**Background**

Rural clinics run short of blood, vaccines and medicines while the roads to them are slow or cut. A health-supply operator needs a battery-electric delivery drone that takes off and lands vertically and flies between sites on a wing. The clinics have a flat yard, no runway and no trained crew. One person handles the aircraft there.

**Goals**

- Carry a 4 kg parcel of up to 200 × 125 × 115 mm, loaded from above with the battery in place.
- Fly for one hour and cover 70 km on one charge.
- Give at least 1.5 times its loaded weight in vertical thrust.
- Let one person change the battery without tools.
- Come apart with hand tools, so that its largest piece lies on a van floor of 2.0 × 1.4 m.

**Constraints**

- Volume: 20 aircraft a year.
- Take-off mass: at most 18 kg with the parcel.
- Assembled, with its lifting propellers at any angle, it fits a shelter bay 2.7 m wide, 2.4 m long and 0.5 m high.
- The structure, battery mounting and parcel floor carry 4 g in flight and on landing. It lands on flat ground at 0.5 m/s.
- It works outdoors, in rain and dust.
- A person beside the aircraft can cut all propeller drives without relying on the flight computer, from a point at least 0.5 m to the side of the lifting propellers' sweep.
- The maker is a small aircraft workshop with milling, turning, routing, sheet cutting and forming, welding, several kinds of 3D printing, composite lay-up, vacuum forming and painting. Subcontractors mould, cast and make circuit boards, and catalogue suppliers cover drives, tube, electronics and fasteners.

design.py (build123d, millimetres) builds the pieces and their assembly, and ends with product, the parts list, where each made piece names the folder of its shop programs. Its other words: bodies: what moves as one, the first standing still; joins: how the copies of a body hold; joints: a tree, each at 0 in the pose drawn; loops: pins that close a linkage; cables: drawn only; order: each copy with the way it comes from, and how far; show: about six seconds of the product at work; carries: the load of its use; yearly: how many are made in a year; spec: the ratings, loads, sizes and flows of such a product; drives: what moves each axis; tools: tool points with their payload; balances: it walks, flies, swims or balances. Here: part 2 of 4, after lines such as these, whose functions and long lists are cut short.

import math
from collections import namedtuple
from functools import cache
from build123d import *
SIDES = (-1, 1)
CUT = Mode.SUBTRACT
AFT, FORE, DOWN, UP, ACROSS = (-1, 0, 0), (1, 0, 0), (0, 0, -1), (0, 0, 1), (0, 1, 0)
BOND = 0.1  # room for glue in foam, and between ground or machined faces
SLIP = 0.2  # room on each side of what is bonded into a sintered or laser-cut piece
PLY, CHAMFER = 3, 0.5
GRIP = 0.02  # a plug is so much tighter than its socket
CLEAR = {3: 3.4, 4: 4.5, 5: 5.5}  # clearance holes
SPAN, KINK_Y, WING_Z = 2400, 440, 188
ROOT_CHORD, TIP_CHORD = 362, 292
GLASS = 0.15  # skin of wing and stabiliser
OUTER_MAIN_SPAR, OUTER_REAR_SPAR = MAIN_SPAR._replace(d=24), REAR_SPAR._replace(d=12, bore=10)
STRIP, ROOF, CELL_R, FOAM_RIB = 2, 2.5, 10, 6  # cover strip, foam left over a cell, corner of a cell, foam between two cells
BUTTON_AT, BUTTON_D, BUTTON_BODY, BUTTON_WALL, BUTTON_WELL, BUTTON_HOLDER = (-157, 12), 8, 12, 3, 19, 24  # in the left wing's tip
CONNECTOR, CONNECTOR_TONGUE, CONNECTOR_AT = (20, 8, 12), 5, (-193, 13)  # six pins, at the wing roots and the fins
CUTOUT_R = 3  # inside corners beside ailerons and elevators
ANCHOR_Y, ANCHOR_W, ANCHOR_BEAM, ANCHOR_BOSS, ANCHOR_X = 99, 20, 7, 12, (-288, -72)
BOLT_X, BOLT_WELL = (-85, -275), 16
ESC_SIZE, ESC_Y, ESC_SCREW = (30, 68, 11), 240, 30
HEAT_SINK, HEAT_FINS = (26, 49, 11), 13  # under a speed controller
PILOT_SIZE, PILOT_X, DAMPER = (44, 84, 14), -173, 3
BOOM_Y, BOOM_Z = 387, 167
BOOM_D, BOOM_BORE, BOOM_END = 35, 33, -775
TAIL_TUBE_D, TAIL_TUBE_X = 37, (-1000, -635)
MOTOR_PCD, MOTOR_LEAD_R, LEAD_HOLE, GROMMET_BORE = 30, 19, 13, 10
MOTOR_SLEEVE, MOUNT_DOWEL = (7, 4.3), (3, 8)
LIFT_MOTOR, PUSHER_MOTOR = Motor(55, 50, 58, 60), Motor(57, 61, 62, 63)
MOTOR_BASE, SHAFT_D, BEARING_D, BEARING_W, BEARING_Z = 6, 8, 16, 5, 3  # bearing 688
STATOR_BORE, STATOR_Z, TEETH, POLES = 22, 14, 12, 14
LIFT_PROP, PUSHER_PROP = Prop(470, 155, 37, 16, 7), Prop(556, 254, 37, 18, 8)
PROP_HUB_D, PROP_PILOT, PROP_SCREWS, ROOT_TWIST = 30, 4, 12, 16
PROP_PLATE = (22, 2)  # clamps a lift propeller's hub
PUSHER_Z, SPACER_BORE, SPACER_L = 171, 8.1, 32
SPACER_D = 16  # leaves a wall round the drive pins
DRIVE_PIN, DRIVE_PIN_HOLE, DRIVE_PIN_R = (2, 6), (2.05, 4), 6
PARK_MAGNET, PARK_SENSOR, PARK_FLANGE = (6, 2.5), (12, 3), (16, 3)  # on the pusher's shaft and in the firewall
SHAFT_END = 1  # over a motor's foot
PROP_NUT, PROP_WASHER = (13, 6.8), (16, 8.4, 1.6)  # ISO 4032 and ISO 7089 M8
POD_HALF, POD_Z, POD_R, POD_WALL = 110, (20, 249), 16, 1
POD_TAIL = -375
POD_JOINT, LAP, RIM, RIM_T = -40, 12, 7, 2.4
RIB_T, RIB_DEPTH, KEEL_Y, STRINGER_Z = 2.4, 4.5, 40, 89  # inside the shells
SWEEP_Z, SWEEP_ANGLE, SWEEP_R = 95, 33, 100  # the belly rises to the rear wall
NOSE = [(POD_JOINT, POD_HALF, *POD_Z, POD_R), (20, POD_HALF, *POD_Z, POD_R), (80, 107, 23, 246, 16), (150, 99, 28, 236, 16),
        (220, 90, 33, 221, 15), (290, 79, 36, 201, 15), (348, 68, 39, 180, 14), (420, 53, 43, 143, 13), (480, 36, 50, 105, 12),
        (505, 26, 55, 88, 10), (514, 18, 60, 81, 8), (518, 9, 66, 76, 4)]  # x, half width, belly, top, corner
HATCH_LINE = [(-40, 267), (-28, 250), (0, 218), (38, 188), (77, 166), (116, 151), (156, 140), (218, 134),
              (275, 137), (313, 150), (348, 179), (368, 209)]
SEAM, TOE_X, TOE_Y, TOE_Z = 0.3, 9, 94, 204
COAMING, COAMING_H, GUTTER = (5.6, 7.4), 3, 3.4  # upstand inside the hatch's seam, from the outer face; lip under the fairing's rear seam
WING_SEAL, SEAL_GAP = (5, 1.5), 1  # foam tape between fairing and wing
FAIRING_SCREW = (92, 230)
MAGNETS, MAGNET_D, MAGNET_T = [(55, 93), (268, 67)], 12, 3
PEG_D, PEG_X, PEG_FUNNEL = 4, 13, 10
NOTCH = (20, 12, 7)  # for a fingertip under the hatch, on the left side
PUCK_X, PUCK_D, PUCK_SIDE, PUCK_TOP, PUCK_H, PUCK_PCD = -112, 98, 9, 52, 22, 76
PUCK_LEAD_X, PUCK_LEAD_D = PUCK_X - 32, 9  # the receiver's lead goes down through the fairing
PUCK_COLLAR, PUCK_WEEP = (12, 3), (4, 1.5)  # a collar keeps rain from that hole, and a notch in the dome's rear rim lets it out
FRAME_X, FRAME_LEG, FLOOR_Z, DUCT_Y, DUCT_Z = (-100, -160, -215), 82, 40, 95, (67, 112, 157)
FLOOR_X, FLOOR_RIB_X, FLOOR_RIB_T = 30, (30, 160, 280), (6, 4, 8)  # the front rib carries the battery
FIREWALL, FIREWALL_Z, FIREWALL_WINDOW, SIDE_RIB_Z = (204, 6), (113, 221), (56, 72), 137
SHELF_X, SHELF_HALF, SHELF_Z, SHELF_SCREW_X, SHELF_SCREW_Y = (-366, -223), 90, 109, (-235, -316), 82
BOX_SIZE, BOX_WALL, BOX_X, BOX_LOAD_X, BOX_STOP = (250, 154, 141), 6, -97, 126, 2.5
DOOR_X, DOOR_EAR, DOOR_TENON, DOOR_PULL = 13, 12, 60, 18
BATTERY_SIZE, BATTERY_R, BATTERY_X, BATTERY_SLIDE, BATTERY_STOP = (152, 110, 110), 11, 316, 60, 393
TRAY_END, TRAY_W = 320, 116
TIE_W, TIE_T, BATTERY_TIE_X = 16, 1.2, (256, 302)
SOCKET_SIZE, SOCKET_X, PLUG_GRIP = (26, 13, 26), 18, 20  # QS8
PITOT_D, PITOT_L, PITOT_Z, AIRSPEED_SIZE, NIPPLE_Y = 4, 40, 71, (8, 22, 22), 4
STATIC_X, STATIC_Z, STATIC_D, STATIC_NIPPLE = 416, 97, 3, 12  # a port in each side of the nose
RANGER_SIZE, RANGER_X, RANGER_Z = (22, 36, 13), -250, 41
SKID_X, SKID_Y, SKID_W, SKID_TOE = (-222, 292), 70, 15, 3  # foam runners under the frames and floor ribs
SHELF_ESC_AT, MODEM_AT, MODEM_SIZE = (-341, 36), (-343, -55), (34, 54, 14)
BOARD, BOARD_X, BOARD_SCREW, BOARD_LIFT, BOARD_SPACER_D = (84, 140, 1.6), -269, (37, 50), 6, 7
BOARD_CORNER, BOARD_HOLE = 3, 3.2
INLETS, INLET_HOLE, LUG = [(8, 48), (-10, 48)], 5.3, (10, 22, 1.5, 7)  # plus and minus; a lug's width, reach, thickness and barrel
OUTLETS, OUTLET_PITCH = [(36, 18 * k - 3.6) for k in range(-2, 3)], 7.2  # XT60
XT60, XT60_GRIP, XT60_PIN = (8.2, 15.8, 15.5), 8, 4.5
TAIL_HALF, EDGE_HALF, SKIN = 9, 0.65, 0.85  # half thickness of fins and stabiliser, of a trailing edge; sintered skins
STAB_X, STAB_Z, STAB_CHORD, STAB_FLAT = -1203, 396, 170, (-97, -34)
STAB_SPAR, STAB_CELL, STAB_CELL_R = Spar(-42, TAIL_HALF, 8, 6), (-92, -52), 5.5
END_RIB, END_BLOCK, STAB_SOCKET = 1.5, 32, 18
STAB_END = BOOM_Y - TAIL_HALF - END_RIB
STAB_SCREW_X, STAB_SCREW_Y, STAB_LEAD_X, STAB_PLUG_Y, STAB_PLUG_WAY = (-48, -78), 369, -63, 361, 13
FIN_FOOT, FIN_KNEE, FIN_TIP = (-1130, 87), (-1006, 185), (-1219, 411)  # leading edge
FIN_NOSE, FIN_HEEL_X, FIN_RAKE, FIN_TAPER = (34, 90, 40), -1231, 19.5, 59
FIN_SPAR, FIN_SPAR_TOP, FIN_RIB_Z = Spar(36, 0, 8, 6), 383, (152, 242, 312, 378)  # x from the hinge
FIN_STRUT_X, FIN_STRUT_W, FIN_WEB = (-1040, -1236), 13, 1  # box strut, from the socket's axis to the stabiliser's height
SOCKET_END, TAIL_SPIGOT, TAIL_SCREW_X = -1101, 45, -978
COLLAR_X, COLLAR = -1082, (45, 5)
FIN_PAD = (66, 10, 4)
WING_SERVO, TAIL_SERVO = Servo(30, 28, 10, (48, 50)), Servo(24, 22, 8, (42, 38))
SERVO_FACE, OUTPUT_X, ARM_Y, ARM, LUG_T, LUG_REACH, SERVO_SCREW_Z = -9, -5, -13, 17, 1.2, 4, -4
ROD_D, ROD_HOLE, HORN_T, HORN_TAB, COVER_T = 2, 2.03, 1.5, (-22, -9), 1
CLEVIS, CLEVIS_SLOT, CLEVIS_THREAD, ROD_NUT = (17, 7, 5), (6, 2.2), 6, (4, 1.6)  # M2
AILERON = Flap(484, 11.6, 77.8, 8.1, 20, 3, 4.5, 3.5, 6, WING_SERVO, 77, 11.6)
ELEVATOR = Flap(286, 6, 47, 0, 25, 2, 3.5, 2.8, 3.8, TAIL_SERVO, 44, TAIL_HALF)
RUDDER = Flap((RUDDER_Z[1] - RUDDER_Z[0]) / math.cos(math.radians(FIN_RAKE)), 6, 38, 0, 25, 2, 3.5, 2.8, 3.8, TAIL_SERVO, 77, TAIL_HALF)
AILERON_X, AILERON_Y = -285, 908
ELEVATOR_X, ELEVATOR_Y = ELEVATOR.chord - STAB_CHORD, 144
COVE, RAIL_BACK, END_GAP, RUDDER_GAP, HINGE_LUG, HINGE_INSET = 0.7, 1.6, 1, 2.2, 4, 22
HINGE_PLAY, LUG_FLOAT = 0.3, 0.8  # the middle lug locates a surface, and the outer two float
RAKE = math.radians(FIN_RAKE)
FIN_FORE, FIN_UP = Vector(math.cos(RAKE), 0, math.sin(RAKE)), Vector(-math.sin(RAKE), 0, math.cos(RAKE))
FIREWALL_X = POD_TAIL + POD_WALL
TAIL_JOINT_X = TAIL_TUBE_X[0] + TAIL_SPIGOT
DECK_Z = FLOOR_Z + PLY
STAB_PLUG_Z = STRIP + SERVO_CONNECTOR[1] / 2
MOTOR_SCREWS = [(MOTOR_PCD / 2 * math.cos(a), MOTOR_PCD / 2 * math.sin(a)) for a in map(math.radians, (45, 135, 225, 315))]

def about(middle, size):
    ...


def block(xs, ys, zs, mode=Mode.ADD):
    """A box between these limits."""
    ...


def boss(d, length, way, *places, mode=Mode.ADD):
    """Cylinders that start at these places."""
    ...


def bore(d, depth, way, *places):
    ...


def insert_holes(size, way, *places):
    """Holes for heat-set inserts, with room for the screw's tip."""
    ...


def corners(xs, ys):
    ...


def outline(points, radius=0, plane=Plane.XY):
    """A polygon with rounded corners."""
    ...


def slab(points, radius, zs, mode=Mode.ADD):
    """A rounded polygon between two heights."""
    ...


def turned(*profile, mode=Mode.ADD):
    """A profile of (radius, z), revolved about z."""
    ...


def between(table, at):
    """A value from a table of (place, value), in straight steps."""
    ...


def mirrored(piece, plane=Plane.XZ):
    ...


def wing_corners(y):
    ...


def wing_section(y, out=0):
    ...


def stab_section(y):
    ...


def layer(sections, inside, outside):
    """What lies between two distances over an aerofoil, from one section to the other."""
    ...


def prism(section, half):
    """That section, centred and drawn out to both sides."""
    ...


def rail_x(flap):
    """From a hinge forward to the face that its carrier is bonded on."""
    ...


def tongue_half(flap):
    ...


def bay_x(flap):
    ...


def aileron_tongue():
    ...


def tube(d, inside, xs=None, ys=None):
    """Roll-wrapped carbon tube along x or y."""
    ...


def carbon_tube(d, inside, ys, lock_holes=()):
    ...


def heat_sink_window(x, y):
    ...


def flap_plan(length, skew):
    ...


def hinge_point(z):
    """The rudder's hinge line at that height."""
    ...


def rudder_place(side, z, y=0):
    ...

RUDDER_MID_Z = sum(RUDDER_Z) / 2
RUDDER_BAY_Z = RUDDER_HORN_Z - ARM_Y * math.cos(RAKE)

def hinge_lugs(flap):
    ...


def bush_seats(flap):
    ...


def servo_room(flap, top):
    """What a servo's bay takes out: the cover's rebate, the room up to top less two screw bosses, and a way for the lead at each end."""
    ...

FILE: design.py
def hinge_carrier(flap, section, hinge, spar, front, height):
    """The cove with three hinge lugs, and a tongue that holds the servo and rings a spar. Origin as the surface's."""
    half, back, bay = flap.length / 2 + END_GAP - 0.2, rail_x(flap), bay_x(flap)
    spar_at, bottom = (spar.x - hinge, spar.z - flap.depth), -flap.depth
    bay_rear = bay - flap.servo.cover[0] / 2 - 2
    with BuildPart() as part:
        slab(corners((-10, back), (-half, half)), CUTOUT_R, (-30, 30))
        block((-11, flap.lip), (-half, half), (-30, 30), CUT)
        slab(corners((flap.lip - 20, front), about(0, 2 * tongue_half(flap))), CELL_R if flap is AILERON else 1, (bottom, height))
        block((-40, flap.lip), about(0, 2 * tongue_half(flap) + 2), (-30, 30), CUT)
        block((back + 0.2, bay_rear), about(0, 2 * tongue_half(flap) - 5), (bottom + 1.2 + (flap is ELEVATOR) * 2, 30), CUT)
        boss(spar.d + 3.6, 2 * tongue_half(flap), ACROSS, (spar_at[0], -tongue_half(flap), spar_at[1]))
        if spar_at[0] > bay:
            block((front - 1, spar_at[0]), about(0, 2 * tongue_half(flap)), (-2, 2))
            block((bay_rear, front), about(0, 2 * tongue_half(flap)), (0, spar.d / 2 + 1.8))
        add(prism(section, half + 1).translate((-hinge, 0, bottom)), mode=Mode.INTERSECT)
        bore(2 * (flap.nose + COVE), 2 * half, ACROSS, (0, -half, 0))
        hinge_lugs(flap)
        bush_seats(flap)
        bore(spar.d + 2 * SLIP, 2 * half, ACROSS, (spar_at[0], -half, spar_at[1]))
        with Locations((bay, 0, 0)):
            add(servo_room(flap, 10), mode=CUT)
    return part.part


def make_aileron_carrier():
    return hinge_carrier(AILERON, wing_section(AILERON_Y), AILERON_X, OUTER_REAR_SPAR, aileron_tongue()[1] - AILERON_X, 7.5)


def make_elevator_carrier():
    return hinge_carrier(ELEVATOR, stab_section(0), ELEVATOR_X, STAB_SPAR, STAB_CELL[1] + 1 - ELEVATOR_X, 2)


def hinge_rod(flap, ys):
    return carbon_tube(flap.pin, 0, ys)


def make_aileron_hinge_rod():
    return hinge_rod(AILERON, about(0, AILERON.length))


def make_elevator_hinge_rod():
    return hinge_rod(ELEVATOR, about(0, ELEVATOR.length))


FIN_ROD = ((FIN_FOOT[1] + 1 - RUDDER_MID_Z) / math.cos(RAKE), RUDDER.length / 2 + 9)  # up the hinge line from the rudder's middle


def make_rudder_hinge_rod():
    return hinge_rod(RUDDER, FIN_ROD)


def make_horn():
    rear, front = HORN_TAB
    with BuildPart() as part:
        with BuildSketch(Plane.XZ):
            with BuildLine():
                Polyline((0, 3.5 - ARM), (front, 3.5 - ARM), (front, -1), (rear, -1), (rear, -12), (front, -3.5 - ARM), (0, -3.5 - ARM))
                ThreePointArc((0, -3.5 - ARM), (3.5, -ARM), (0, 3.5 - ARM))
            make_face()
            with Locations((0, -ARM)):
                Circle(ROD_HOLE / 2, mode=CUT)
        extrude(amount=HORN_T / 2, both=True)
    return part.part


def pushrod_length(flap):
    return flap.reach - 2 * (CLEVIS[0] - CLEVIS_THREAD)


def pushrod(flap):
    """M2 threaded rod: half a turn of a clevis trims the surface by 0.7 degrees."""
    with BuildPart() as part:
        boss(ROD_D, pushrod_length(flap), DOWN, (0, 0, 0))
    return part.part


def make_clevis():
    """Its pin lies along y through the origin, and screws into the cheek at -y; the rod comes from +x."""
    long, wide, high = CLEVIS
    with BuildPart() as part:
        boss(high, wide, ACROSS, (0, -wide / 2, 0))
        block((0, CLEVIS_SLOT[0] + 2), about(0, wide), about(0, high))
        boss(high - 1, long, FORE, (0, 0, 0))
        block((-high, CLEVIS_SLOT[0]), about(0, CLEVIS_SLOT[1]), about(0, high), CUT)
        bore(ROD_D, wide, ACROSS, (0, -wide / 2, 0))
        bore(ROD_D, CLEVIS_THREAD + 3, AFT, (long, 0, 0))
    return part.part


def make_clevis_pin():
    with BuildPart() as part:
        boss(ROD_D, CLEVIS[1], ACROSS, (0, -CLEVIS[1] / 2, 0))
        boss(3.8, 1.3, ACROSS, (0, CLEVIS[1] / 2, 0))
        block(about(0, 4), (CLEVIS[1] / 2 + 0.7, CLEVIS[1]), about(0, 0.5), CUT)
    return part.part


def servo_cover(flap):
    """Flush with the skin; its two posts clamp the servo's lugs."""
    servo, bottom = flap.servo, -flap.depth
    posts = [(s * (servo.long / 2 + LUG_REACH), 0, bottom) for s in SIDES]
    with BuildPart() as part:
        slab(corners(about(0, servo.cover[0]), about(0, servo.cover[1])), 3, (bottom, bottom + COVER_T))
        boss(6.6, flap.depth - LUG_T / 2, UP, *posts)
        bore(4.6, flap.depth + SERVO_SCREW_Z, UP, *posts)
        bore(2.5, flap.depth, UP, *posts)
        slab(corners((-14, 14), about(ARM_Y, 3.4)), 1, (bottom, bottom + COVER_T), CUT)
    return part.part


def make_wing_servo_cover():
    return servo_cover(AILERON)


def make_tail_servo_cover():
    return servo_cover(ELEVATOR)


def servo_case(servo):
    with BuildPart() as part:
        block(about(0, servo.long), (SERVO_FACE, SERVO_FACE + servo.high), about(0, servo.thick))
        chamfer(part.edges().filter_by(Axis.Y), 0.8)
        slab(corners(about(0, servo.long + 2 * LUG_REACH + 6), (-3, 3)), 2, about(0, LUG_T))
        bore(2.5, 2 * LUG_T, UP, *[(s * (servo.long / 2 + LUG_REACH), 0, -LUG_T) for s in SIDES])
        bore(4.05, 6, ACROSS, (OUTPUT_X, SERVO_FACE, 0))
    return part.part


def make_wing_servo():
    return servo_case(WING_SERVO)


def make_tail_servo():
    return servo_case(TAIL_SERVO)


def make_servo_arm():
    """A servo's splined output with its arm."""
    face = SERVO_FACE - ARM_Y
    with BuildPart() as part:
        with BuildSketch(Plane.XZ):
            with Locations((0, -ARM / 2)):
                SlotCenterToCenter(ARM, 5.6, rotation=90)
            with Locations((0, -ARM)):
                Circle(ROD_HOLE / 2, mode=CUT)
        extrude(amount=1, both=True)
        boss(7, face + 0.9, ACROSS, (0, -1, 0))
        boss(4, face + 5.9, ACROSS, (0, 0, 0))
    return part.part


# ---------------------------------------------------------------- fins
# A rudder's servo cover and pushrod lie outside, on the fin's inner face

def fin_section(z, inset=0):
    """A level section: an elliptic nose, flat sides and a taper to the trailing edge; with an inset, the room ahead of the cove."""
    heights = (FIN_FOOT[1], FIN_KNEE[1], FIN_TIP[1])
    nose = between([p[::-1] for p in (FIN_FOOT, FIN_KNEE, FIN_TIP)], z)
    shoulder = nose - between(list(zip(heights, FIN_NOSE)), z)
    heel = FIN_HEEL_X - (z - FIN_FOOT[1]) * math.tan(RAKE)
    back = RUDDER.chord + rail_x(RUDDER) if inset else 0
    edge, half = between([(0, EDGE_HALF), (FIN_TAPER, TAIL_HALF)], back) - inset, TAIL_HALF - inset
    side = [(shoulder, half), (heel + FIN_TAPER / math.cos(RAKE), half), (heel + back / math.cos(RAKE), edge)]
    with BuildSketch(Plane.XY.offset(z)) as sketch:
        with BuildLine():
            Polyline(*side, *[(x, -y) for x, y in side[::-1]])
            EllipticalCenterArc((shoulder, 0), nose - shoulder - 3 * inset, half, start_angle=-90, arc_size=180)
        make_face()
    return sketch.sketch


def fin_spar_foot():
    return hinge_point(FIN_FOOT[1]) + Vector(FIN_SPAR.x / math.cos(RAKE), 0, 0) + FIN_UP * 2


FIN_SPAR_L = round((FIN_SPAR_TOP - FIN_FOOT[1]) / math.cos(RAKE))


def make_fin_spar():
    return carbon_tube(FIN_SPAR.d, FIN_SPAR.bore, (0, FIN_SPAR_L))


STRUT_FOOT, STRUT_HEAD = Vector(FIN_STRUT_X[0], 0, BOOM_Z), Vector(FIN_STRUT_X[1], 0, STAB_Z)
STRUT_UP = (STRUT_HEAD - STRUT_FOOT).normalized()


def strut_point(z):
    return STRUT_FOOT + STRUT_UP * (z - BOOM_Z) / STRUT_UP.Z


@cache
def make_left_fin():
    """Hollow, with ribs, a sleeve for the spar, the rudder's cove and servo bay, a socket for the tail tube and a ledge for the stabiliser.
    The lowest rib and a box strut tie the socket to both ends of the spar; the elevator's lead runs up inside the strut."""
    foot, knee, tip = FIN_FOOT[1], FIN_KNEE[1], FIN_TIP[1]
    hinge, bay = rudder_place(1, RUDDER_MID_Z), rudder_place(1, RUDDER_BAY_Z) * Pos(bay_x(RUDDER), 0, 0)
    tube_end, spigot_d, rod_foot = TAIL_TUBE_X[0], BOOM_D - 2 * BOND, hinge_point(RUDDER_MID_Z) + FIN_UP * (FIN_ROD[0] - 5)
    screws = [(STAB_X + x, STAB_SCREW_Y - BOOM_Y, STAB_Z) for x in STAB_SCREW_X]
    ledge = (screws[1][0] - 6, screws[0][0] + 6)
    strut, strut_l = Location(Plane(origin=STRUT_FOOT, x_dir=ACROSS, z_dir=STRUT_UP)), (strut_point(FIN_RIB_Z[-1] + 6) - STRUT_FOOT).length
    with BuildPart() as webs:
        for z in FIN_RIB_Z:
            block((SOCKET_END - 300, 0), (-20, 20), about(z, FIN_WEB))
            spar_x = hinge_point(z).X + FIN_SPAR.x / math.cos(RAKE)
            bore(7, FIN_WEB, UP, *[(x, 0, z - FIN_WEB / 2) for x in (spar_x - 14, spar_x + 14, strut_point(z).X + 16)])  # the powder's way out
        with Locations(strut):
            Box(40, FIN_STRUT_W + 2 * FIN_WEB, strut_l, align=(Align.CENTER, Align.CENTER, Align.MIN))
            Box(30, FIN_STRUT_W, strut_l, align=(Align.CENTER, Align.CENTER, Align.MIN), mode=CUT)
    with BuildPart() as room:
        loft([fin_section(z, SKIN) for z in (foot + 2, knee, tip - 1.2)], ruled=True)
        add(webs.part, mode=CUT)
        block(ledge, (-20, -2), (STAB_Z - 3, STAB_Z), CUT)
        for x, _, _ in screws:  # bridges tie the ledge to both skins
            block(about(x, 10), (-20, 20), (STAB_Z - 3, STAB_Z), CUT)
        bore(FIN_SPAR.d + 2.6, FIN_SPAR_L + 8, FIN_UP, fin_spar_foot() - FIN_UP * 6)
        with Locations(bay):
            Box(TAIL_SERVO.cover[0] + 3, TAIL_SERVO.cover[1] + 3, 30, mode=CUT)
    with BuildPart() as opening:
        slab(flap_plan(RUDDER.length + 2 * RUDDER_GAP, math.tan(RAKE)), 0, (-20, 20))
        block((RUDDER.lip, 30), about(0, 2 * RUDDER.length), (-20, 20), CUT)
        Cylinder(RUDDER.nose + COVE, RUDDER.length + 8, rotation=(90, 0, 0))
    with BuildPart() as lugs:
        hinge_lugs(RUDDER)
        bush_seats(RUDDER)
    with BuildPart() as part:
        loft([fin_section(z) for z in (foot, knee, tip)], ruled=True)
        block(ledge, (screws[0][1] - 6, 0), (STAB_Z - 3, STAB_Z))
        add(room.part, mode=CUT)
        with BuildPart() as socket:
            boss(TAIL_TUBE_D, tube_end - SOCKET_END, FORE, (SOCKET_END, 0, BOOM_Z))
            fillet(socket.edges().sort_by(Axis.X)[0], 2)
            boss(COLLAR[0], COLLAR[1], FORE, (COLLAR_X - COLLAR[1] / 2, 0, BOOM_Z))
            block(about(COLLAR_X, 2 * COLLAR[1]), (0, 30), about(BOOM_Z, 60), CUT)
            boss(TAIL_TUBE_D, 3 * COLLAR[1], FORE, (COLLAR_X - 1.5 * COLLAR[1], 0, BOOM_Z))
            boss(spigot_d, TAIL_SPIGOT, FORE, (tube_end, 0, BOOM_Z))
            chamfer(socket.edges().sort_by(Axis.X)[-1], 0.8)
        bore(TAIL_TUBE_D - 3.2, tube_end - SOCKET_END - 6, FORE, (SOCKET_END + 2, 0, BOOM_Z))
        bore(spigot_d - 4, TAIL_SPIGOT + 4, FORE, (tube_end - 6, 0, BOOM_Z))
        block(about(TAIL_JOINT_X, 10), about(0, CONNECTOR[0] + 2 * SLIP), about(BOOM_Z, CONNECTOR[1] + 2 * SLIP), CUT)
        bore(13, 4, FORE, (SOCKET_END - 1, 0, BOOM_Z))
        bore(FIN_STRUT_W - 1, TAIL_TUBE_D, STRUT_UP, STRUT_FOOT)
        boss(10, 8.5, UP, (TAIL_SCREW_X, 0, BOOM_Z - spigot_d / 2 + 1))
        insert_holes(4, UP, (TAIL_SCREW_X, 0, BOOM_Z - spigot_d / 2 - 0.5))
        bore(CLEAR[4], spigot_d / 2, DOWN, (TAIL_SCREW_X, 0, BOOM_Z))
        with Locations(hinge):
            add(opening.part, mode=CUT)
            add(lugs.part)
        with Locations(bay):
            add(servo_room(RUDDER, TAIL_HALF - 1.4), mode=CUT)
        bore(RUDDER.pin + HINGE_PLAY, FIN_ROD[1] - FIN_ROD[0] + 5, FIN_UP, rod_foot)
        bore(FIN_SPAR.d + 2 * SLIP, FIN_SPAR_L + 6, FIN_UP, fin_spar_foot() - FIN_UP * 6)
        bore(CLEAR[3], 3, DOWN, *screws)
        block(about(STAB_X + STAB_LEAD_X, STAB_PLUG_WAY), (-TAIL_HALF - 1, 0), (STAB_Z, STAB_Z + 2 * STAB_PLUG_Z), CUT)
    return part.part


def make_right_fin():
    return mirrored(make_left_fin())


def make_fin_pad():
    with BuildPart() as part:
        with BuildSketch():
            SlotOverall(*FIN_PAD[:2])
        extrude(amount=FIN_PAD[2])
    return part.part


@cache
def make_left_end_rib():
    """Closes the stabiliser's end, takes its spar, and is screwed to the fin's ledge. The elevator's plug lies in its notch, which the ledge covers."""
    inner, bed = STAB_END - END_BLOCK, (STAB_FLAT[0] + 1 + BOND, STAB_FLAT[1] - 1)
    screws = [(x, STAB_SCREW_Y, 0) for x in STAB_SCREW_X]
    with BuildPart() as part:
        extrude(Face(stab_section(STAB_END)), END_RIB, dir=ACROSS)
        slab(corners(bed, (inner, STAB_END + 2 * STAB_CELL_R)), STAB_CELL_R, (0, STRIP))
        block(bed, (STAB_END + END_RIB, SPAN), (-1, 5), CUT)
        boss(STAB_SPAR.d + 3.6, END_BLOCK - 4, ACROSS, (STAB_SPAR.x, inner + 4, STAB_SPAR.z))
        block(about(STAB_SPAR.x, 4), (inner + 4, STAB_END), (0, STAB_SPAR.z))
        boss(9, 9, UP, *screws)
        bore(STAB_SPAR.d + 2 * SLIP, STAB_SOCKET, ACROSS, (STAB_SPAR.x, inner, STAB_SPAR.z))
        insert_holes(3, UP, *screws)
        block(about(STAB_LEAD_X, STAB_PLUG_WAY), (STAB_PLUG_Y + 2, BOOM_Y), (-1, 2 * STAB_PLUG_Z), CUT)
    return part.part


def make_right_end_rib():
    return mirrored(make_left_end_rib())


# ---------------------------------------------------------------- pod

@cache
def pod_box(inset, front):
    """The pod's parallel part, from the rear wall to x = front, less an inset all round."""
    tail, belly, top, slope = POD_TAIL + inset, POD_Z[0] + inset, POD_Z[1] - inset, math.radians(SWEEP_ANGLE)
    heel = SWEEP_Z + inset / math.cos(slope) - inset * math.tan(slope)
    with BuildPart() as part:
        with BuildSketch(Plane.XZ) as side:
            Polygon((tail, heel), (tail + (heel - belly) / math.tan(slope), belly), (front, belly), (front, top), (tail, top), align=None)
            fillet(side.vertices().sort_by(Axis.X)[2], SWEEP_R - inset)
        extrude(amount=POD_HALF - inset, both=True)
        fillet(part.edges().filter_by(lambda e: abs(e.center().Y) > 1 and tail + 1 < e.center().X < front - 1), POD_R - inset)
    return part.part


def nose_rows(inset, count=22):
    """The nose's sections at steps that shorten towards the tip, on curves that pass through its rows and never overshoot them."""
    steps = [math.hypot(b[0] - a[0], 1.5 * (a[1] - b[1])) for a, b in zip(NOSE, NOSE[1:])]
    rates = [[(v - u) / h for u, v in zip(a, b)] for a, b, h in zip(NOSE, NOSE[1:], steps)]
    slopes = [rates[0], *([2 * p * q / (p + q) if p * q > 0 else 0 for p, q in zip(a, b)] for a, b in zip(rates, rates[1:])), rates[-1]]
    for i in range(count):
        s, k = sum(steps) * math.sin(1.3 * i / (count - 1)) / math.sin(1.3), 0
        while k < len(steps) - 1 and s > steps[k]:
            s, k = s - steps[k], k + 1
        t, h = s / steps[k], steps[k]
        x, half, belly, top, r = ((1 + 2 * t) * (1 - t) ** 2 * a + t * (1 - t) ** 2 * h * p + t * t * (3 - 2 * t) * b + t * t * (t - 1) * h * q
                                  for a, b, p, q in zip(NOSE[k], NOSE[k + 1], slopes[k], slopes[k + 1]))
        lean = [inset * math.hypot(1, rate / rates[k][0]) for rate in rates[k]]
        if not inset or x < NOSE[-1][0] - 5 * inset:
            yield x - (inset if i == 0 else 0), half - lean[1], belly + lean[2], top - lean[3], max(r - inset, 2)


@cache
def nose_body(inset=0):
    return Solid.make_loft([outline(corners((-half, half), (belly, top)), r, Plane.YZ.offset(x)).wire() for x, half, belly, top, r in nose_rows(inset)])


def hatch_line():
    return Edge.make_spline([Vector(x, 0, z) for x, z in HATCH_LINE])


@cache
def over_hatch_line(lift):
    """All that lies over the hatch's parting, moved square to it by lift."""
    line = hatch_line()
    curve = [line.position_at(k / 24) + line.tangent_at(k / 24).cross(Vector(ACROSS)) * lift for k in range(25)]
    roof = [curve[-1], Vector(curve[-1].X, 0, 300), Vector(curve[0].X, 0, 300), curve[0]]
    return prism(Wire([Edge.make_spline(curve), *[Edge.make_line(a, b) for a, b in zip(roof, roof[1:])]]), 2 * POD_HALF)


@cache
def over_coaming(gap):
    """All that lies over the parting and over the upstand inside it, which keeps rain out, a gap away from both."""
    with BuildPart() as upstand:
        add(nose_body(COAMING[0] - gap))
        add(over_hatch_line(COAMING_H + gap), mode=CUT)
        add(nose_body(COAMING[1] + gap), mode=CUT)
    with BuildPart() as room:
        add(over_hatch_line(gap))
        add(upstand.part, mode=CUT)
    return room.part


def on_hatch_line(x, y):
    """A place on the hatch's parting: x along it, z square to it."""
    line = hatch_line()
    u = min((k / 1000 for k in range(1001)), key=lambda u: abs(line.position_at(u).X - x))
    along = line.tangent_at(u)
    return Location(Plane(origin=line.position_at(u) + Vector(0, y, 0), x_dir=along, z_dir=along.cross(Vector(ACROSS))))


MAGNET_PLACES = [on_hatch_line(x, s * y) for x, y in MAGNETS for s in SIDES]
PEG_PLACES = [(place * Pos(PEG_X, 0, 0)).position for place in MAGNET_PLACES]
NOTCH_PLACE = MAGNET_PLACES[1] * Pos(4.5, POD_HALF - MAGNETS[0][1], -NOTCH[2] / 2)


@cache
def nose_hull():
    """The nose's wall with its hoops, keels and stringers, and the flange and magnet pads round the hatch, before the hatch is parted from it."""
    with BuildPart() as flange:
        add(over_hatch_line(-RIM_T))
        add(over_hatch_line(RIM_T + SEAM), mode=CUT)
        add(nose_body(RIM), mode=CUT)
    with BuildPart() as ribs:
        for x in FLOOR_RIB_X:
            block(about(x, RIB_T), about(0, 2 * POD_HALF), (0, 300))
        for s in SIDES:
            block((POD_JOINT - 2, FLOOR_RIB_X[-1]), about(s * KEEL_Y, RIB_T), (0, FLOOR_Z - 2 * TIE_T))
        block((POD_JOINT - 2, BATTERY_STOP - 20), about(0, 2 * POD_HALF), about(STRINGER_Z, RIB_T))
        block((FLOOR_X, BATTERY_STOP), about(0, TRAY_W + 2), (FLOOR_Z, STRINGER_Z - RIB_T), CUT)
        add(nose_body(RIB_DEPTH), mode=CUT)
    with BuildPart() as room:
        add(nose_body(POD_WALL))
        add(flange.part, mode=CUT)
        add(ribs.part, mode=CUT)
        for place in MAGNET_PLACES:
            with Locations(place * Pos(6, math.copysign(9, place.position.Y), SEAM / 2)):
                Box(28, 34, 10, mode=CUT)
        with Locations(NOTCH_PLACE):
            Box(NOTCH[0] + 4, NOTCH[1] + 3, NOTCH[2] + 3, mode=CUT)
        for x, thick in zip(FLOOR_RIB_X, FLOOR_RIB_T):
            block(about(x, thick), about(0, 2 * POD_HALF), (0, FLOOR_Z), CUT)
        seat = [(BATTERY_STOP - 18, 0), (BATTERY_STOP - 18, FLOOR_Z - 1), (BATTERY_STOP - 12, DECK_Z), (BATTERY_STOP + 1, DECK_Z), (BATTERY_STOP + 1, 0)]
        extrude(outline(seat, plane=Plane.XZ), BATTERY_SIZE[1] / 2, both=True, mode=CUT)  # the battery's front rides up on it
        block((BATTERY_STOP, BATTERY_STOP + RIB_T), about(0, 2 * POD_HALF), (0, PITOT_Z + 8), CUT)
        top = DECK_Z + BATTERY_SIZE[2] + 0.5
        lip = [(BATTERY_STOP - 24, top + 16), (BATTERY_STOP - 12, top), (BATTERY_STOP, top), (BATTERY_STOP, top + 16)]
        for s in SIDES:
            extrude(outline(lip, plane=Plane.XZ.offset(s * 25)), RIB_T / 2, both=True, mode=CUT)  # and slides under these
        for s in SIDES:
            block(about(TOE_X, 12), (s * (TOE_Y - 6), s * 2 * POD_HALF), (TOE_Z - 10, TOE_Z), CUT)
            block((FLOOR_X + SLIP, FLOOR_X + FLOOR_RIB_T[0] / 2), (s * (TRAY_W / 2 + 3), s * BOX_SIZE[1] / 2), (FLOOR_Z - 1, DECK_Z + BOX_STOP), CUT)
        block((SOCKET_X, SOCKET_X + 16), (DUCT_Y - SOCKET_SIZE[1] / 2 - 2, 2 * POD_HALF), about(DUCT_Z[1], SOCKET_SIZE[2] + 4), CUT)
        bore(PITOT_D + 5, 20, AFT, (NOSE[-1][0], 0, PITOT_Z))
        bore(STATIC_D + 3, 2 * POD_HALF, ACROSS, (STATIC_X, -POD_HALF, STATIC_Z))
        bore(PITOT_D + 0.4, STATIC_NIPPLE, FORE, (STATIC_X, NIPPLE_Y, STATIC_Z))
    with BuildPart() as hull:
        add(nose_body())
        add(room.part, mode=CUT)
    return hull.part


def wing_room(gap):
    """The wing in its skin where it passes through the pod, a gap larger."""
    return prism(wing_section(0, GLASS + gap), 2 * POD_HALF).translate((0, 0, WING_Z))

def make_pod_nose():
    with BuildPart() as funnel:
        turned((0, -10), (PEG_D / 2 + SLIP, -10), (PEG_D / 2 + SLIP, -3.2), (PEG_FUNNEL / 2, 0), (PEG_FUNNEL / 2, 6), (0, 6))
    with BuildPart() as lap:
        add(pod_box(POD_WALL / 2, POD_JOINT + 3))
        block((POD_TAIL, POD_JOINT + 0.5), about(0, 2 * POD_HALF), (0, 300), CUT)
        add(pod_box(RIB_T + BOND, POD_JOINT + 1))
        add(pod_box(RIB_T + BOND + POD_WALL, POD_JOINT + 4), mode=CUT)
        block((POD_JOINT - LAP, 0), about(0, 2 * POD_HALF), (0, WING_Z - RIM_T - SEAM), Mode.INTERSECT)
    with BuildPart() as part:
        add(nose_hull())
        add(over_coaming(0), mode=CUT)
        block((POD_JOINT - 1, 40), about(0, 3 * POD_HALF), (TOE_Z, 300), CUT)
        add(wing_room(SEAM), mode=CUT)
        add(lap.part)
        with Locations(*[place * Pos(0, 0, SEAM / 2 - MAGNET_T) for place in MAGNET_PLACES]):
            Cylinder(MAGNET_D / 2 + SLIP, 2 * MAGNET_T, align=(Align.CENTER, Align.CENTER, Align.MIN), mode=CUT)
        with Locations(NOTCH_PLACE * Pos(0, 0, 0.5)):
            Box(NOTCH[0], NOTCH[1], NOTCH[2] + 1, mode=CUT)
        with Locations(*PEG_PLACES):
            add(funnel.part, mode=CUT)
        insert_holes(3, DOWN, *[(TOE_X, s * TOE_Y, TOE_Z) for s in SIDES])
        block((SOCKET_X + 2, SOCKET_X + 16), about(DUCT_Y, SOCKET_SIZE[1] + 2 * SLIP), about(DUCT_Z[1], SOCKET_SIZE[2] + 2 * SLIP), CUT)
        block((SOCKET_X, SOCKET_X + 2), about(DUCT_Y, SOCKET_SIZE[1] - 2), about(DUCT_Z[1], SOCKET_SIZE[2] - 2), CUT)
        bore(PITOT_D + 2 * SLIP, 25, AFT, (NOSE[-1][0], 0, PITOT_Z))
        bore(STATIC_D, 2 * POD_HALF, ACROSS, (STATIC_X, -POD_HALF, STATIC_Z))  # static ports, joined so that sideslip cancels
        bore(PITOT_D / 2, STATIC_NIPPLE, FORE, (STATIC_X, NIPPLE_Y, STATIC_Z))
        for y in (-16, 0, 16):  # cooling air comes in
            slab(corners((BATTERY_STOP + 14, BATTERY_STOP + 50), about(y, 6)), 2.5, (0, PITOT_Z - 14), CUT)
    return part.part


def make_hatch():
    """Its pointed pegs find their funnels from 4 mm aside."""
    with BuildPart() as peg:
        turned((0, -10), (0.6, -10), (PEG_D / 2, -6), (PEG_D / 2, 3), (0, 3))
    with BuildPart() as part:
        add(nose_hull())
        add(over_coaming(SEAM), mode=Mode.INTERSECT)
        with Locations(*[place * Pos(0, 0, SEAM / 2 + MAGNET_T) for place in MAGNET_PLACES]):
            Cylinder(MAGNET_D / 2 + SLIP, 2 * MAGNET_T, align=(Align.CENTER, Align.CENTER, Align.MAX), mode=CUT)
        with Locations(*PEG_PLACES):
            add(peg.part)
    return part.part


def make_pod_tub():
    wall, half, wing_tail = POD_WALL, POD_HALF, -ROOT_CHORD - SEAM
    bolts = [(x, s * ANCHOR_Y, WING_Z) for x in BOLT_X for s in SIDES]
    brackets = [(x, s * SHELF_SCREW_Y, SHELF_Z) for x in SHELF_SCREW_X for s in SIDES]
    fairing_screws = [(POD_TAIL, s * FAIRING_SCREW[0], FAIRING_SCREW[1]) for s in SIDES]
    with BuildPart() as frame_ribs:
        for x in FRAME_X:
            block((x - PLY / 2 - RIB_T, x - PLY / 2), about(0, 2 * half), (0, WING_Z))
        for s in SIDES:
            block((FRAME_X[2] - PLY, POD_JOINT - LAP - 1), about(s * KEEL_Y, RIB_T), (0, FLOOR_Z))
        block(about(POD_JOINT - LAP - SEAM - RIB_T / 2, RIB_T), about(0, 2 * half), (0, WING_Z))
        block((POD_TAIL + RIB_DEPTH + 0.5, FRAME_X[2] - PLY), about(0, 2 * half), about(SIDE_RIB_Z, RIB_T))
        add(pod_box(RIB_DEPTH, 0), mode=CUT)
    with BuildPart() as doubler:
        block((POD_JOINT - LAP - 1, 0), about(0, 2 * half), (0, WING_Z))
        add(pod_box(RIB_T, 1), mode=CUT)
    with BuildPart() as room:
        add(pod_box(wall, 0))
        add(frame_ribs.part, mode=CUT)
        add(doubler.part, mode=CUT)
        for s in SIDES:
            block((POD_TAIL, POD_JOINT), (s * (half - RIM), s * half), (WING_Z - RIM_T, WING_Z), CUT)
            block((POD_TAIL, FIREWALL_X + FIREWALL[1]), (s * (FIREWALL[0] / 2 + SLIP), s * half), (FIREWALL_Z[0] + 10, WING_Z), CUT)
        for x in FRAME_X:
            block((x - PLY / 2, x + PLY / 2 + 2 * SLIP), about(0, 2 * (half - wall)), (WING_Z - 10, WING_Z + 1))
        for places, size, depth in ((bolts, 14, 16), (brackets, 10, 8)):
            for x, y, z in places:
                s, tip = math.copysign(1, y), abs(y) - size / 2
                block(about(x, size), (s * tip, s * half), (z - depth, z), CUT)
                gusset = [(s * tip, z - depth), (s * half, z - depth), (s * half, z - depth - (60 if size > 10 else 18))]
                extrude(outline(gusset, plane=Plane.YZ.offset(x)), 1, both=True, mode=CUT)
        bore(11, wing_tail - POD_TAIL, FORE, *fairing_screws)
        block(about(RANGER_X, RANGER_SIZE[0] + 4), about(0, RANGER_SIZE[1] + 4), (0, RANGER_Z + 6), CUT)
    with BuildPart() as part:
        add(pod_box(0, POD_JOINT))
        add(room.part, mode=CUT)
        block((wing_tail, 0), about(0, 3 * half), (WING_Z, 300), CUT)
        insert_holes(5, DOWN, *bolts)
        bore(CLEAR[5], 14, DOWN, *bolts)
        insert_holes(3, DOWN, *brackets)
        bore(CLEAR[3], 20, FORE, *fairing_screws)
        bore(6.4, wing_tail - POD_TAIL - 5, FORE, *fairing_screws)
        bore(PUSHER_MOTOR.d + 2, wall, FORE, (POD_TAIL, 0, PUSHER_Z))
        block(about(RANGER_X, RANGER_SIZE[0] + 2 * SLIP), about(0, RANGER_SIZE[1] + 2 * SLIP), (RANGER_Z, RANGER_Z + 6), CUT)
        block(about(RANGER_X, RANGER_SIZE[0] - 4), about(0, RANGER_SIZE[1] - 4), (0, RANGER_Z), CUT)
        for y in (-54, -36, -18, 0, 18, 36, 54):  # cooling air leaves
            slab(corners((-345, -300), about(y, 6)), 2.5, (0, SWEEP_Z), CUT)
    return part.part


def puck_screws():
    return [(PUCK_PCD / 2 * math.cos(a), PUCK_PCD / 2 * math.sin(a)) for a in map(math.radians, (0, 120, 240))]


def make_wing_fairing():
    """The pod's top over the wing: it covers the autopilot and the wing bolts, and carries the antenna."""
    half, top = POD_HALF, POD_Z[1]
    screws = [(-ROOT_CHORD, s * FAIRING_SCREW[0], FAIRING_SCREW[1]) for s in SIDES]
    with BuildPart() as sill:
        add(over_hatch_line(-RIM_T))
        add(nose_body(RIM), mode=CUT)
    with BuildPart() as ribs:
        for x in (-ROOT_CHORD + 0.6, -290, -215):
            block(about(x, POD_WALL), about(0, 2 * half), (0, top))
        add(pod_box(RIM, 60), mode=CUT)
    with BuildPart() as flanges:
        add(wing_room(SEAL_GAP + POD_WALL))
        block((POD_TAIL, 50), about(0, 2 * (half - WING_SEAL[0])), (0, top), CUT)
    with BuildPart() as gutter:
        add(pod_box(RIM - 3, 0))
        block((POD_WALL - ROOT_CHORD - GUTTER, 0), about(0, 2 * half), (0, top), CUT)
        add(pod_box(RIM - POD_WALL, 0))
        add(pod_box(RIM, 60), mode=CUT)
        block((-ROOT_CHORD - GUTTER, 0.6 - ROOT_CHORD), about(0, 2 * half), (WING_Z + 5, top), Mode.INTERSECT)
    with BuildPart() as room:
        add(pod_box(POD_WALL, 50))
        add(sill.part, mode=CUT)
        add(ribs.part, mode=CUT)
        add(flanges.part, mode=CUT)
        for s in SIDES:
            block(about(TOE_X, 12), (s * (TOE_Y - 6), s * half), (TOE_Z, TOE_Z + 3), CUT)
            block((-ROOT_CHORD, 8 - ROOT_CHORD), (s * (FAIRING_SCREW[0] - 5), s * half), about(FAIRING_SCREW[1], 10), CUT)
        bore(9, 3, DOWN, *[(PUCK_X + x, y, top) for x, y in puck_screws()])
    with BuildPart() as part:
        add(pod_box(0, 40))
        add(room.part, mode=CUT)
        block((POD_TAIL - 1, -ROOT_CHORD), about(0, 3 * half), (0, 300), CUT)
        block((POD_TAIL, 50), about(0, 3 * half), (0, WING_Z + 1), CUT)
        block((-40, 50), about(0, 3 * half), (0, TOE_Z), CUT)
        add(wing_room(SEAL_GAP), mode=CUT)
        add(over_coaming(0), mode=CUT)
        add(gutter.part)
        block((TOE_X + 6, 50), about(0, 3 * half), (0, 300), CUT)
        insert_holes(3, FORE, *screws)
        bore(CLEAR[3], 6, UP, *[(TOE_X, s * TOE_Y, TOE_Z) for s in SIDES])
        bore(3.2, 3, DOWN, *[(PUCK_X + x, y, top) for x, y in puck_screws()])
        boss(*PUCK_COLLAR, UP, (PUCK_LEAD_X, 0, top))
        bore(PUCK_LEAD_D, 2 * PUCK_COLLAR[1], DOWN, (PUCK_LEAD_X, 0, top + PUCK_COLLAR[1]))
    return part.part


def make_wing_seal():
    """Stuck under a flange of the fairing, whose screws squeeze it by a third."""
    wide, thick = WING_SEAL
    with BuildPart() as part:
        add(layer([wing_corners(y) for y in about(0, wide)], GLASS + SEAL_GAP - thick, GLASS + SEAL_GAP))
        extrude(outline([(1 - ROOT_CHORD, 1), (5, TOE_Z - WING_Z + 4), (5, 60), (1 - ROOT_CHORD, 60)], plane=Plane.XZ), wide, both=True, mode=Mode.INTERSECT)
    return part.part


def make_antenna_dome():
    r, crown = PUCK_D / 2, PUCK_TOP / 2
    with BuildPart() as part:
        turned((r - 1.4, 0), (r, 0), (r, PUCK_SIDE), (crown, PUCK_H), (0, PUCK_H), (0, PUCK_H - 1.4), (crown - 0.4, PUCK_H - 1.4), (r - 1.4, PUCK_SIDE - 0.8))
        fillet(part.edges().filter_by(GeomType.CIRCLE).filter_by(lambda e: e.arc_center.Z in (PUCK_SIDE, PUCK_H)), 2)
        boss(7, PUCK_SIDE + 3.6, UP, *[(x, y, 0) for x, y in puck_screws()])
        with PolarLocations(PUCK_PCD / 2 + 6, 3):
            Box(8.6, 1.4, PUCK_SIDE - 0.2, align=(Align.CENTER, Align.CENTER, Align.MIN))
        boss(4, 3, UP, *[(x - math.copysign(0.5, x), y * 0.97, PUCK_SIDE + 3) for x, y in puck_screws()])
        bore(2.3, 9, UP, *[(x, y, 0) for x, y in puck_screws()])
        block((-PUCK_D, 0), about(0, PUCK_WEEP[0]), (0, PUCK_WEEP[1]), CUT)
    return part.part


# ---------------------------------------------------------------- inside the pod

def make_pod_frame():
    """A U that the cargo box slides through. It lies flat: x across the pod, y up."""
    half, belly = POD_HALF - POD_WALL - SLIP, POD_Z[0] + POD_WALL + BOND
    with BuildPart() as part:
        slab(corners((-half, half), (belly, 300)), POD_R - POD_WALL, about(0, PLY))
        block((-half, half), (WING_Z - 0.5, 301), about(0, PLY), CUT)
        slab(corners((-FRAME_LEG, FRAME_LEG), (FLOOR_Z, 300)), 2.5, about(0, PLY), CUT)
        for s in SIDES:
            block(about(s * KEEL_Y, RIB_T + 2 * SEAM), (0, POD_Z[0] + RIB_DEPTH + SEAM), about(0, PLY), CUT)
        with BuildSketch():
            with Locations(*[(s * DUCT_Y, z) for s in SIDES for z in DUCT_Z]):
                SlotOverall(30, 12, rotation=90)
            with Locations(*[(x, POD_Z[0] + 12) for x in (-52, 0, 52)]):
                SlotOverall(40, 7)
        extrude(amount=PLY, both=True, mode=CUT)
    return part.part


def make_firewall():
    """Takes the pusher's thrust out to the pod's sides. It lies flat, about the pusher's axis: x across the pod, y up."""
    with BuildPart() as part:
        slab(corners(about(0, FIREWALL[0]), [z - PUSHER_Z for z in FIREWALL_Z]), 10, (0, FIREWALL[1]))
        with BuildSketch():
            Circle(PARK_SENSOR[0] / 2 + SLIP)
            with Locations(*MOTOR_SCREWS):
                Circle(MOTOR_SLEEVE[0] / 2 + BOND)
            with Locations((-MOTOR_LEAD_R, 0)):
                Circle(GROMMET_BORE / 2)
            with Locations(*[(s * ((FIREWALL[0] - FIREWALL_WINDOW[0]) / 2 - 10), sum(FIREWALL_Z) / 2 - PUSHER_Z) for s in SIDES]):
                RectangleRounded(*FIREWALL_WINDOW, 10)
        extrude(amount=FIREWALL[1], mode=CUT)
    return part.part


def make_cargo_floor():
    with BuildPart() as part:
        slab(corners((FRAME_X[2] - PLY / 2 - 4, FLOOR_X - BOND), about(0, BOX_SIZE[1])), 3, (0, PLY))
        with BuildSketch():
            for x, long in ((-187, 38), (-130, 42), (-50, 72)):
                with Locations(*[(x, s * 37) for s in SIDES]):
                    RectangleRounded(long, 54, 10)
        extrude(amount=PLY, mode=CUT)
    return part.part


def make_battery_tray():
    with BuildPart() as part:
        slab(corners((FLOOR_X + BOND, TRAY_END), about(0, TRAY_W)), 3, (0, PLY))
        for x in BATTERY_TIE_X:
            for s in SIDES:
                block(about(x, TIE_W + 2), (s * BATTERY_SIZE[1] / 2, s * BATTERY_SIZE[1]), (0, PLY), CUT)
        with BuildSketch():
            for x, long in ((77, 70), (208, 68)):
                with Locations((x, 0)):
                    RectangleRounded(long, 70, 10)
        extrude(amount=PLY, mode=CUT)
    return part.part


def board_screws():
    return [(a * BOARD_SCREW[0], b * BOARD_SCREW[1]) for a in SIDES for b in SIDES]


def make_avionics_shelf():
    with BuildPart() as part:
        with BuildSketch():
            add(outline(corners(SHELF_X, (-SHELF_HALF, SHELF_HALF)), 4))
            with Locations(*[(x, s * SHELF_SCREW_Y) for x in SHELF_SCREW_X for s in SIDES], *[(BOARD_X + x, y) for x, y in board_screws()],
                           *[(SHELF_ESC_AT[0], SHELF_ESC_AT[1] + s * ESC_SCREW) for s in SIDES]):
                Circle(CLEAR[3] / 2, mode=CUT)
            with Locations((BOARD_X, 0)):
                RectangleRounded(56, BOARD[1] + 16, 10, mode=CUT)
        extrude(amount=PLY)
        heat_sink_window(*SHELF_ESC_AT)
    return part.part


def make_power_board():
    with BuildPart() as part:
        with BuildSketch():
            RectangleRounded(*BOARD[:2], BOARD_CORNER)
            with Locations(*board_screws()):
                Circle(BOARD_HOLE / 2, mode=CUT)
            with Locations(*INLETS):
                Circle(INLET_HOLE / 2, mode=CUT)
            with Locations(*[(x, y + pin) for x, y in OUTLETS for pin in (0, OUTLET_PITCH)]):
                Circle(XT60_PIN / 2, mode=CUT)
        extrude(amount=BOARD[2])
    return part.part


def xt60_body(zs, inset=0, mode=Mode.ADD):
    """The XT60 outline, keyed by two cut corners at its minus end."""
    x, y, key = XT60[0] / 2 - inset, XT60[1] / 2 - inset, 2.6 - inset / 2
    slab([(-x, y), (-x, key - y), (key - x, -y), (x - key, -y), (x, key - y), (x, y)], 0, zs, mode)


def make_outlet_socket():
    with BuildPart() as part:
        xt60_body((0, XT60_GRIP))
        xt60_body((XT60_GRIP, XT60[2]), 0.8)
        boss(XT60_PIN - 0.1, BOARD[2] + 1.5, DOWN, *[(0, s * OUTLET_PITCH / 2, 0) for s in SIDES])
    return part.part


def make_outlet_plug():
    with BuildPart() as part:
        xt60_body((XT60_GRIP, XT60[2] + XT60_GRIP))
        xt60_body((XT60_GRIP, XT60[2]), 0.8 + GRIP / 2, CUT)
    return part.part


def make_cable_lug():
    wide, reach, thick, barrel = LUG
    with BuildPart() as part:
        boss(wide, thick, UP, (0, 0, 0))
        block(about(0, barrel), (0, reach / 2 + 2), (0, thick))
        boss(barrel, reach / 2, ACROSS, (0, reach / 2, (barrel + thick) / 2))
        bore(INLET_HOLE, thick, UP, (0, 0, 0))
    return part.part


def make_board_spacer():
    with BuildPart() as part:
        boss(BOARD_SPACER_D, BOARD_LIFT, UP, (0, 0, 0))
        bore(CLEAR[3], BOARD_LIFT, UP, (0, 0, 0))
    return part.part


# The cargo box stays in the aircraft. Its door lifts out under the hatch, ahead of the wing. Between box and battery lies a well that is
# longer than the box's inside: a parcel of full size drops into it and slides aft, with the battery in its place.
# The box itself comes out for cleaning, over its two stops, once the battery is out.
BOX_INSIDE = (BOX_SIZE[1] - 2 * BOX_WALL, BOX_SIZE[2] - 2 * BOX_WALL)  # wide, high
DOOR_SLOT, BOX_SHEET = about(DOOR_X - BOX_X, BOX_WALL + 2 * SEAM), about(0, BOX_WALL)


def make_box_floor():
    with BuildPart() as part:
        block(about(0, BOX_SIZE[0]), about(0, BOX_SIZE[1]), BOX_SHEET)
        block(DOOR_SLOT, about(0, DOOR_TENON + 2 * SEAM), BOX_SHEET, CUT)
    return part.part


def make_box_roof():
    with BuildPart() as part:
        block((-BOX_SIZE[0] / 2, DOOR_SLOT[0]), about(0, BOX_SIZE[1]), BOX_SHEET)
    return part.part


def make_box_side():
    with BuildPart() as part:
        block(about(0, BOX_SIZE[0]), about(0, BOX_INSIDE[1]), BOX_SHEET)
        block(DOOR_SLOT, about(BOX_INSIDE[1] / 2, 2 * DOOR_EAR), BOX_SHEET, CUT)
    return part.part


def make_box_end():
    with BuildPart() as part:
        block(about(0, BOX_INSIDE[0]), about(0, BOX_INSIDE[1]), BOX_SHEET)
    return part.part


def make_box_door():
    """Its ears drop into the sides and its tenon into the floor; the strap holds it down. It lies flat: x across the pod, y up."""
    wide, high = BOX_INSIDE
    with BuildPart() as part:
        block(about(0, wide - 2 * SEAM), about(0, high), BOX_SHEET)
        block(about(0, BOX_SIZE[1]), (high / 2 - DOOR_EAR + SEAM, high / 2 + BOX_WALL), BOX_SHEET)
        block(about(0, DOOR_TENON), (1 - BOX_SIZE[2] / 2, 0), BOX_SHEET)
        bore(DOOR_PULL, BOX_WALL, UP, (0, high / 2 - DOOR_PULL, BOX_SHEET[0]))
    return part.part


def make_belly_skid():
    """Closed-cell foam, cut to the belly's line. The pair gives 9 mm under 4 g, which stops the loaded aircraft from 0.5 m/s."""
    rear, front = SKID_X
    with BuildPart() as part:
        with BuildSketch(Plane.XZ):
            with BuildLine():
                belly = Spline(*[(x, z) for x, _, z, _, _ in nose_rows(0)])
                Polyline(belly @ 1, ((belly @ 1).X, 0), (rear, 0), (rear, POD_Z[0]), belly @ 0)
            make_face()
            Polygon((rear, 0), (front - 20, 0), (front, POD_Z[0]), (front, DECK_Z), (rear, DECK_Z), align=None, mode=Mode.INTERSECT)
        extrude(amount=SKID_W / 2, both=True)
    return part.part


def tie(wide, high, radius):
    """A hook-and-loop strap round a load with corners of that radius, and the floor under it."""
    with BuildPart() as part:
        for out, mode in ((TIE_T, Mode.ADD), (0, CUT)):
            with BuildSketch(Plane.YZ) as loop:
                Polygon(*corners(about(0, wide + 2 * out), (-PLY - out, high + out)), align=None)
                if radius + out:
                    fillet(loop.vertices().group_by(Axis.Y)[-1], radius + out)
                if out:
                    fillet(loop.vertices().group_by(Axis.Y)[0], out)
            extrude(amount=TIE_W / 2, both=True, mode=mode)
    return part.part


def make_box_strap():
    return tie(*BOX_SIZE[1:], 0)


def make_battery_strap():
    return tie(*BATTERY_SIZE[1:], BATTERY_R)


def make_battery():
    """Two blocks of 24 cells 21700 that lie lengthwise, five by five, sealed in shrink sleeve; fuse and protection board fill the two free places."""
    long, wide, high = BATTERY_SIZE
    with BuildPart() as part:
        extrude(outline(corners(about(0, wide), (0, high)), BATTERY_R, Plane.YZ), long / 2, both=True)
        fillet(part.faces().filter_by(Plane.YZ).edges(), 2)
    return part.part


def make_main_socket():
    with BuildPart() as part:
        block((0, SOCKET_SIZE[0]), about(0, SOCKET_SIZE[1]), about(0, SOCKET_SIZE[2]))
        block((SOCKET_SIZE[0] - 9, SOCKET_SIZE[0]), about(0, SOCKET_SIZE[1] - 2), about(0, SOCKET_SIZE[2] - 2), CUT)
    return part.part


def make_battery_plug():
    with BuildPart() as part:
        block((0, PLUG_GRIP), about(0, SOCKET_SIZE[1]), about(0, SOCKET_SIZE[2]))
        chamfer(part.edges().filter_by(Axis.X), 1.5)
        block((-8.5, 0), about(0, SOCKET_SIZE[1] - 2 + GRIP), about(0, SOCKET_SIZE[2] - 2 + GRIP))
    return part.part


def case(size, radius=3):
    """The case of a bought unit, standing on z = 0."""
    slab(corners(about(0, size[0]), about(0, size[1])), radius, (0, size[2]))


def make_speed_controller():
    with BuildPart() as part:
        case(ESC_SIZE, 2)
        with Locations((0, 0, -HEAT_SINK[2] / 2)), GridLocations(1, (HEAT_SINK[1] - 1) / (HEAT_FINS - 1), 1, HEAT_FINS):
            Box(HEAT_SINK[0], 1, HEAT_SINK[2])
        bore(3, 6, UP, *[(0, s * ESC_SCREW, 0) for s in SIDES])
    return part.part


def make_autopilot():
    with BuildPart() as part:
        case(PILOT_SIZE, 4)
        chamfer(part.edges().group_by(Axis.Z)[-1], 1.5)
        slab(corners((-19, 19), (-19, 19)), 3, (PILOT_SIZE[2], PILOT_SIZE[2] + 12))
    return part.part


def make_autopilot_damper():
    with BuildPart() as part:
        case((14, 14, DAMPER), 2)
    return part.part


def make_modem():
    with BuildPart() as part:
        case(MODEM_SIZE)
        boss(8, 50, UP, (-8, -18, MODEM_SIZE[2]))
        boss(6, 36, UP, (8, -18, MODEM_SIZE[2]))
    return part.part


def make_gnss_receiver():
    with BuildPart() as part:
        case((46, 46, 9), 6)
        slab(corners((-12.5, 12.5), (-12.5, 12.5)), 2, (9, 14))
    return part.part


def make_rangefinder():
    with BuildPart() as part:
        case(RANGER_SIZE, 1)
        boss(12, 3, DOWN, (0, -8, 0), (0, 8, 0))
    return part.part


def make_airspeed_sensor():
    with BuildPart() as part:
        case(AIRSPEED_SIZE, 1)
        boss(3, 5, FORE, *[(AIRSPEED_SIZE[0] / 2, s * NIPPLE_Y, AIRSPEED_SIZE[2] / 2) for s in SIDES])
    return part.part


def make_pitot_tube():
    with BuildPart() as part:
        tube(PITOT_D, PITOT_D - 1.5, xs=(-PITOT_L, 0))
    return part.part


def make_arming_button():
    """A sealed button whose bush is clamped in its holder by a thin nut."""
    with BuildPart() as part:
        boss(11, BUTTON_BODY, DOWN, (0, 0, -BUTTON_WALL))
        boss(BUTTON_D, 4 + BUTTON_WALL, UP, (0, 0, -BUTTON_WALL))
        boss(5, 2, UP, (0, 0, 4))
    return part.part


# ---------------------------------------------------------------- motors and propellers
# A motor stands on z = 0

def bearing_heights(motor):
    return BEARING_Z, motor.shoulder - 7 - BEARING_W


def motor_base(motor):
    lower, upper = bearing_heights(motor)
    seat, top = BEARING_D / 2, upper + BEARING_W
    with BuildPart() as part:
        turned((seat, 0), (motor.d / 2, 0), (motor.d / 2, MOTOR_BASE), (STATOR_BORE / 2, MOTOR_BASE), (STATOR_BORE / 2, top), (seat, top),
               (seat, upper), (seat - 1, upper), (seat - 1, lower + BEARING_W), (seat, lower + BEARING_W))
        bore(4, MOTOR_BASE, UP, *[(x, y, 0) for x, y in MOTOR_SCREWS])
        with PolarLocations(motor.d / 2 - 5, 4, 45):
            Cylinder(2.5, 3 * MOTOR_BASE, mode=CUT)
    return part.part


def motor_winding(motor):
    """The laminated stator with a coil on each tooth."""
    r, stack = motor.d / 2 - 5.4, motor.shoulder - 10 - STATOR_Z
    with BuildPart() as part:
        with BuildSketch(Plane.XY.offset(STATOR_Z)):
            Circle(r)
            Circle(r - 1.5, mode=CUT)
            with PolarLocations(r, TEETH, 180 / TEETH):
                Rectangle(5, 2, mode=CUT)
            Circle(STATOR_BORE / 2 + 3)
            Circle(STATOR_BORE / 2, mode=CUT)
        extrude(amount=stack)
        with BuildSketch(Plane.XY.offset(STATOR_Z - 2.5)):
            with PolarLocations((r + STATOR_BORE / 2 + 1.3) / 2, TEETH):
                Rectangle(r - STATOR_BORE / 2 - 3.3, 5.8)
        extrude(amount=stack + 5)
    return part.part


def drive_pin_hole(z, way):
    """Two pins clock the pusher's bell, spacer and propeller to each other, and so the blades to the parking magnet."""
    bore(*DRIVE_PIN_HOLE, way, (0, DRIVE_PIN_R, z))


def motor_bell(motor, nose_d, nose_l):
    """The bell with its magnets and shaft; the shaft ends in a pilot or a thread."""
    r, inside, shaft, hub = motor.d / 2, motor.d / 2 - 1.8, SHAFT_D / 2, bearing_heights(motor)[1] + BEARING_W
    seat_r, roof = (11, motor.shoulder - 1) if nose_d < SHAFT_D else (SPACER_D / 2, motor.shoulder - 3)
    crown = seat_r + 2 if nose_d < SHAFT_D else r - 1
    with BuildPart() as part:
        turned((0, SHAFT_END), (shaft, SHAFT_END), (shaft, BEARING_Z - 1), (shaft - 0.5, BEARING_Z - 1), (shaft - 0.5, BEARING_Z), (shaft, BEARING_Z), (shaft, hub),
               (shaft + 1.2, hub), (shaft + 1.2, hub + 2), (shaft + 6, hub + 2), (shaft + 6, roof), (inside, roof), (inside, MOTOR_BASE + 0.6),
               (r, MOTOR_BASE + 0.6), (r, motor.shoulder), (crown, motor.cone), (seat_r, motor.cone), (seat_r, motor.seat),
               (nose_d / 2, motor.seat), (nose_d / 2, motor.seat + nose_l), (0, motor.seat + nose_l))
        with BuildSketch(Plane.XY.offset(STATOR_Z)):
            with PolarLocations(inside - 1.2, POLES):
                Rectangle(3.4, 8)
        extrude(amount=motor.shoulder - 10 - STATOR_Z)
        if nose_d < SHAFT_D:
            bore(3, 8, DOWN, *[(0, s * PROP_SCREWS / 2, motor.seat) for s in SIDES])
        else:
            drive_pin_hole(motor.seat, DOWN)
    return part.part


PUSHER_NOSE = SPACER_L + PUSHER_PROP.hub + PROP_WASHER[2] + PROP_NUT[1] + 1.6


def make_lift_stator():
    return motor_base(LIFT_MOTOR)


def make_lift_winding():
    return motor_winding(LIFT_MOTOR)


def make_lift_rotor():
    return motor_bell(LIFT_MOTOR, PROP_PILOT, LIFT_PROP.hub + PROP_PLATE[1])


def make_pusher_stator():
    return motor_base(PUSHER_MOTOR)


def make_pusher_winding():
    return motor_winding(PUSHER_MOTOR)


def make_pusher_rotor():
    return motor_bell(PUSHER_MOTOR, SHAFT_D, PUSHER_NOSE)


def ring(outside, inside, high):
    with BuildPart() as part:
        boss(outside, high, UP, (0, 0, 0))
        bore(inside, high, UP, (0, 0, 0))
    return part.part


def make_bearing_outer_ring():
    return ring(BEARING_D, 10.7, BEARING_W)


def make_bearing_inner_ring():
    return ring(10.6, SHAFT_D, BEARING_W)


def make_shaft_clip():
    return ring(10.6, SHAFT_D - 1, 0.9)


def make_pusher_spacer():
    with BuildPart() as part:
        add(ring(SPACER_D, SPACER_BORE, SPACER_L))
        drive_pin_hole(0, UP)
        drive_pin_hole(SPACER_L, DOWN)
    return part.part
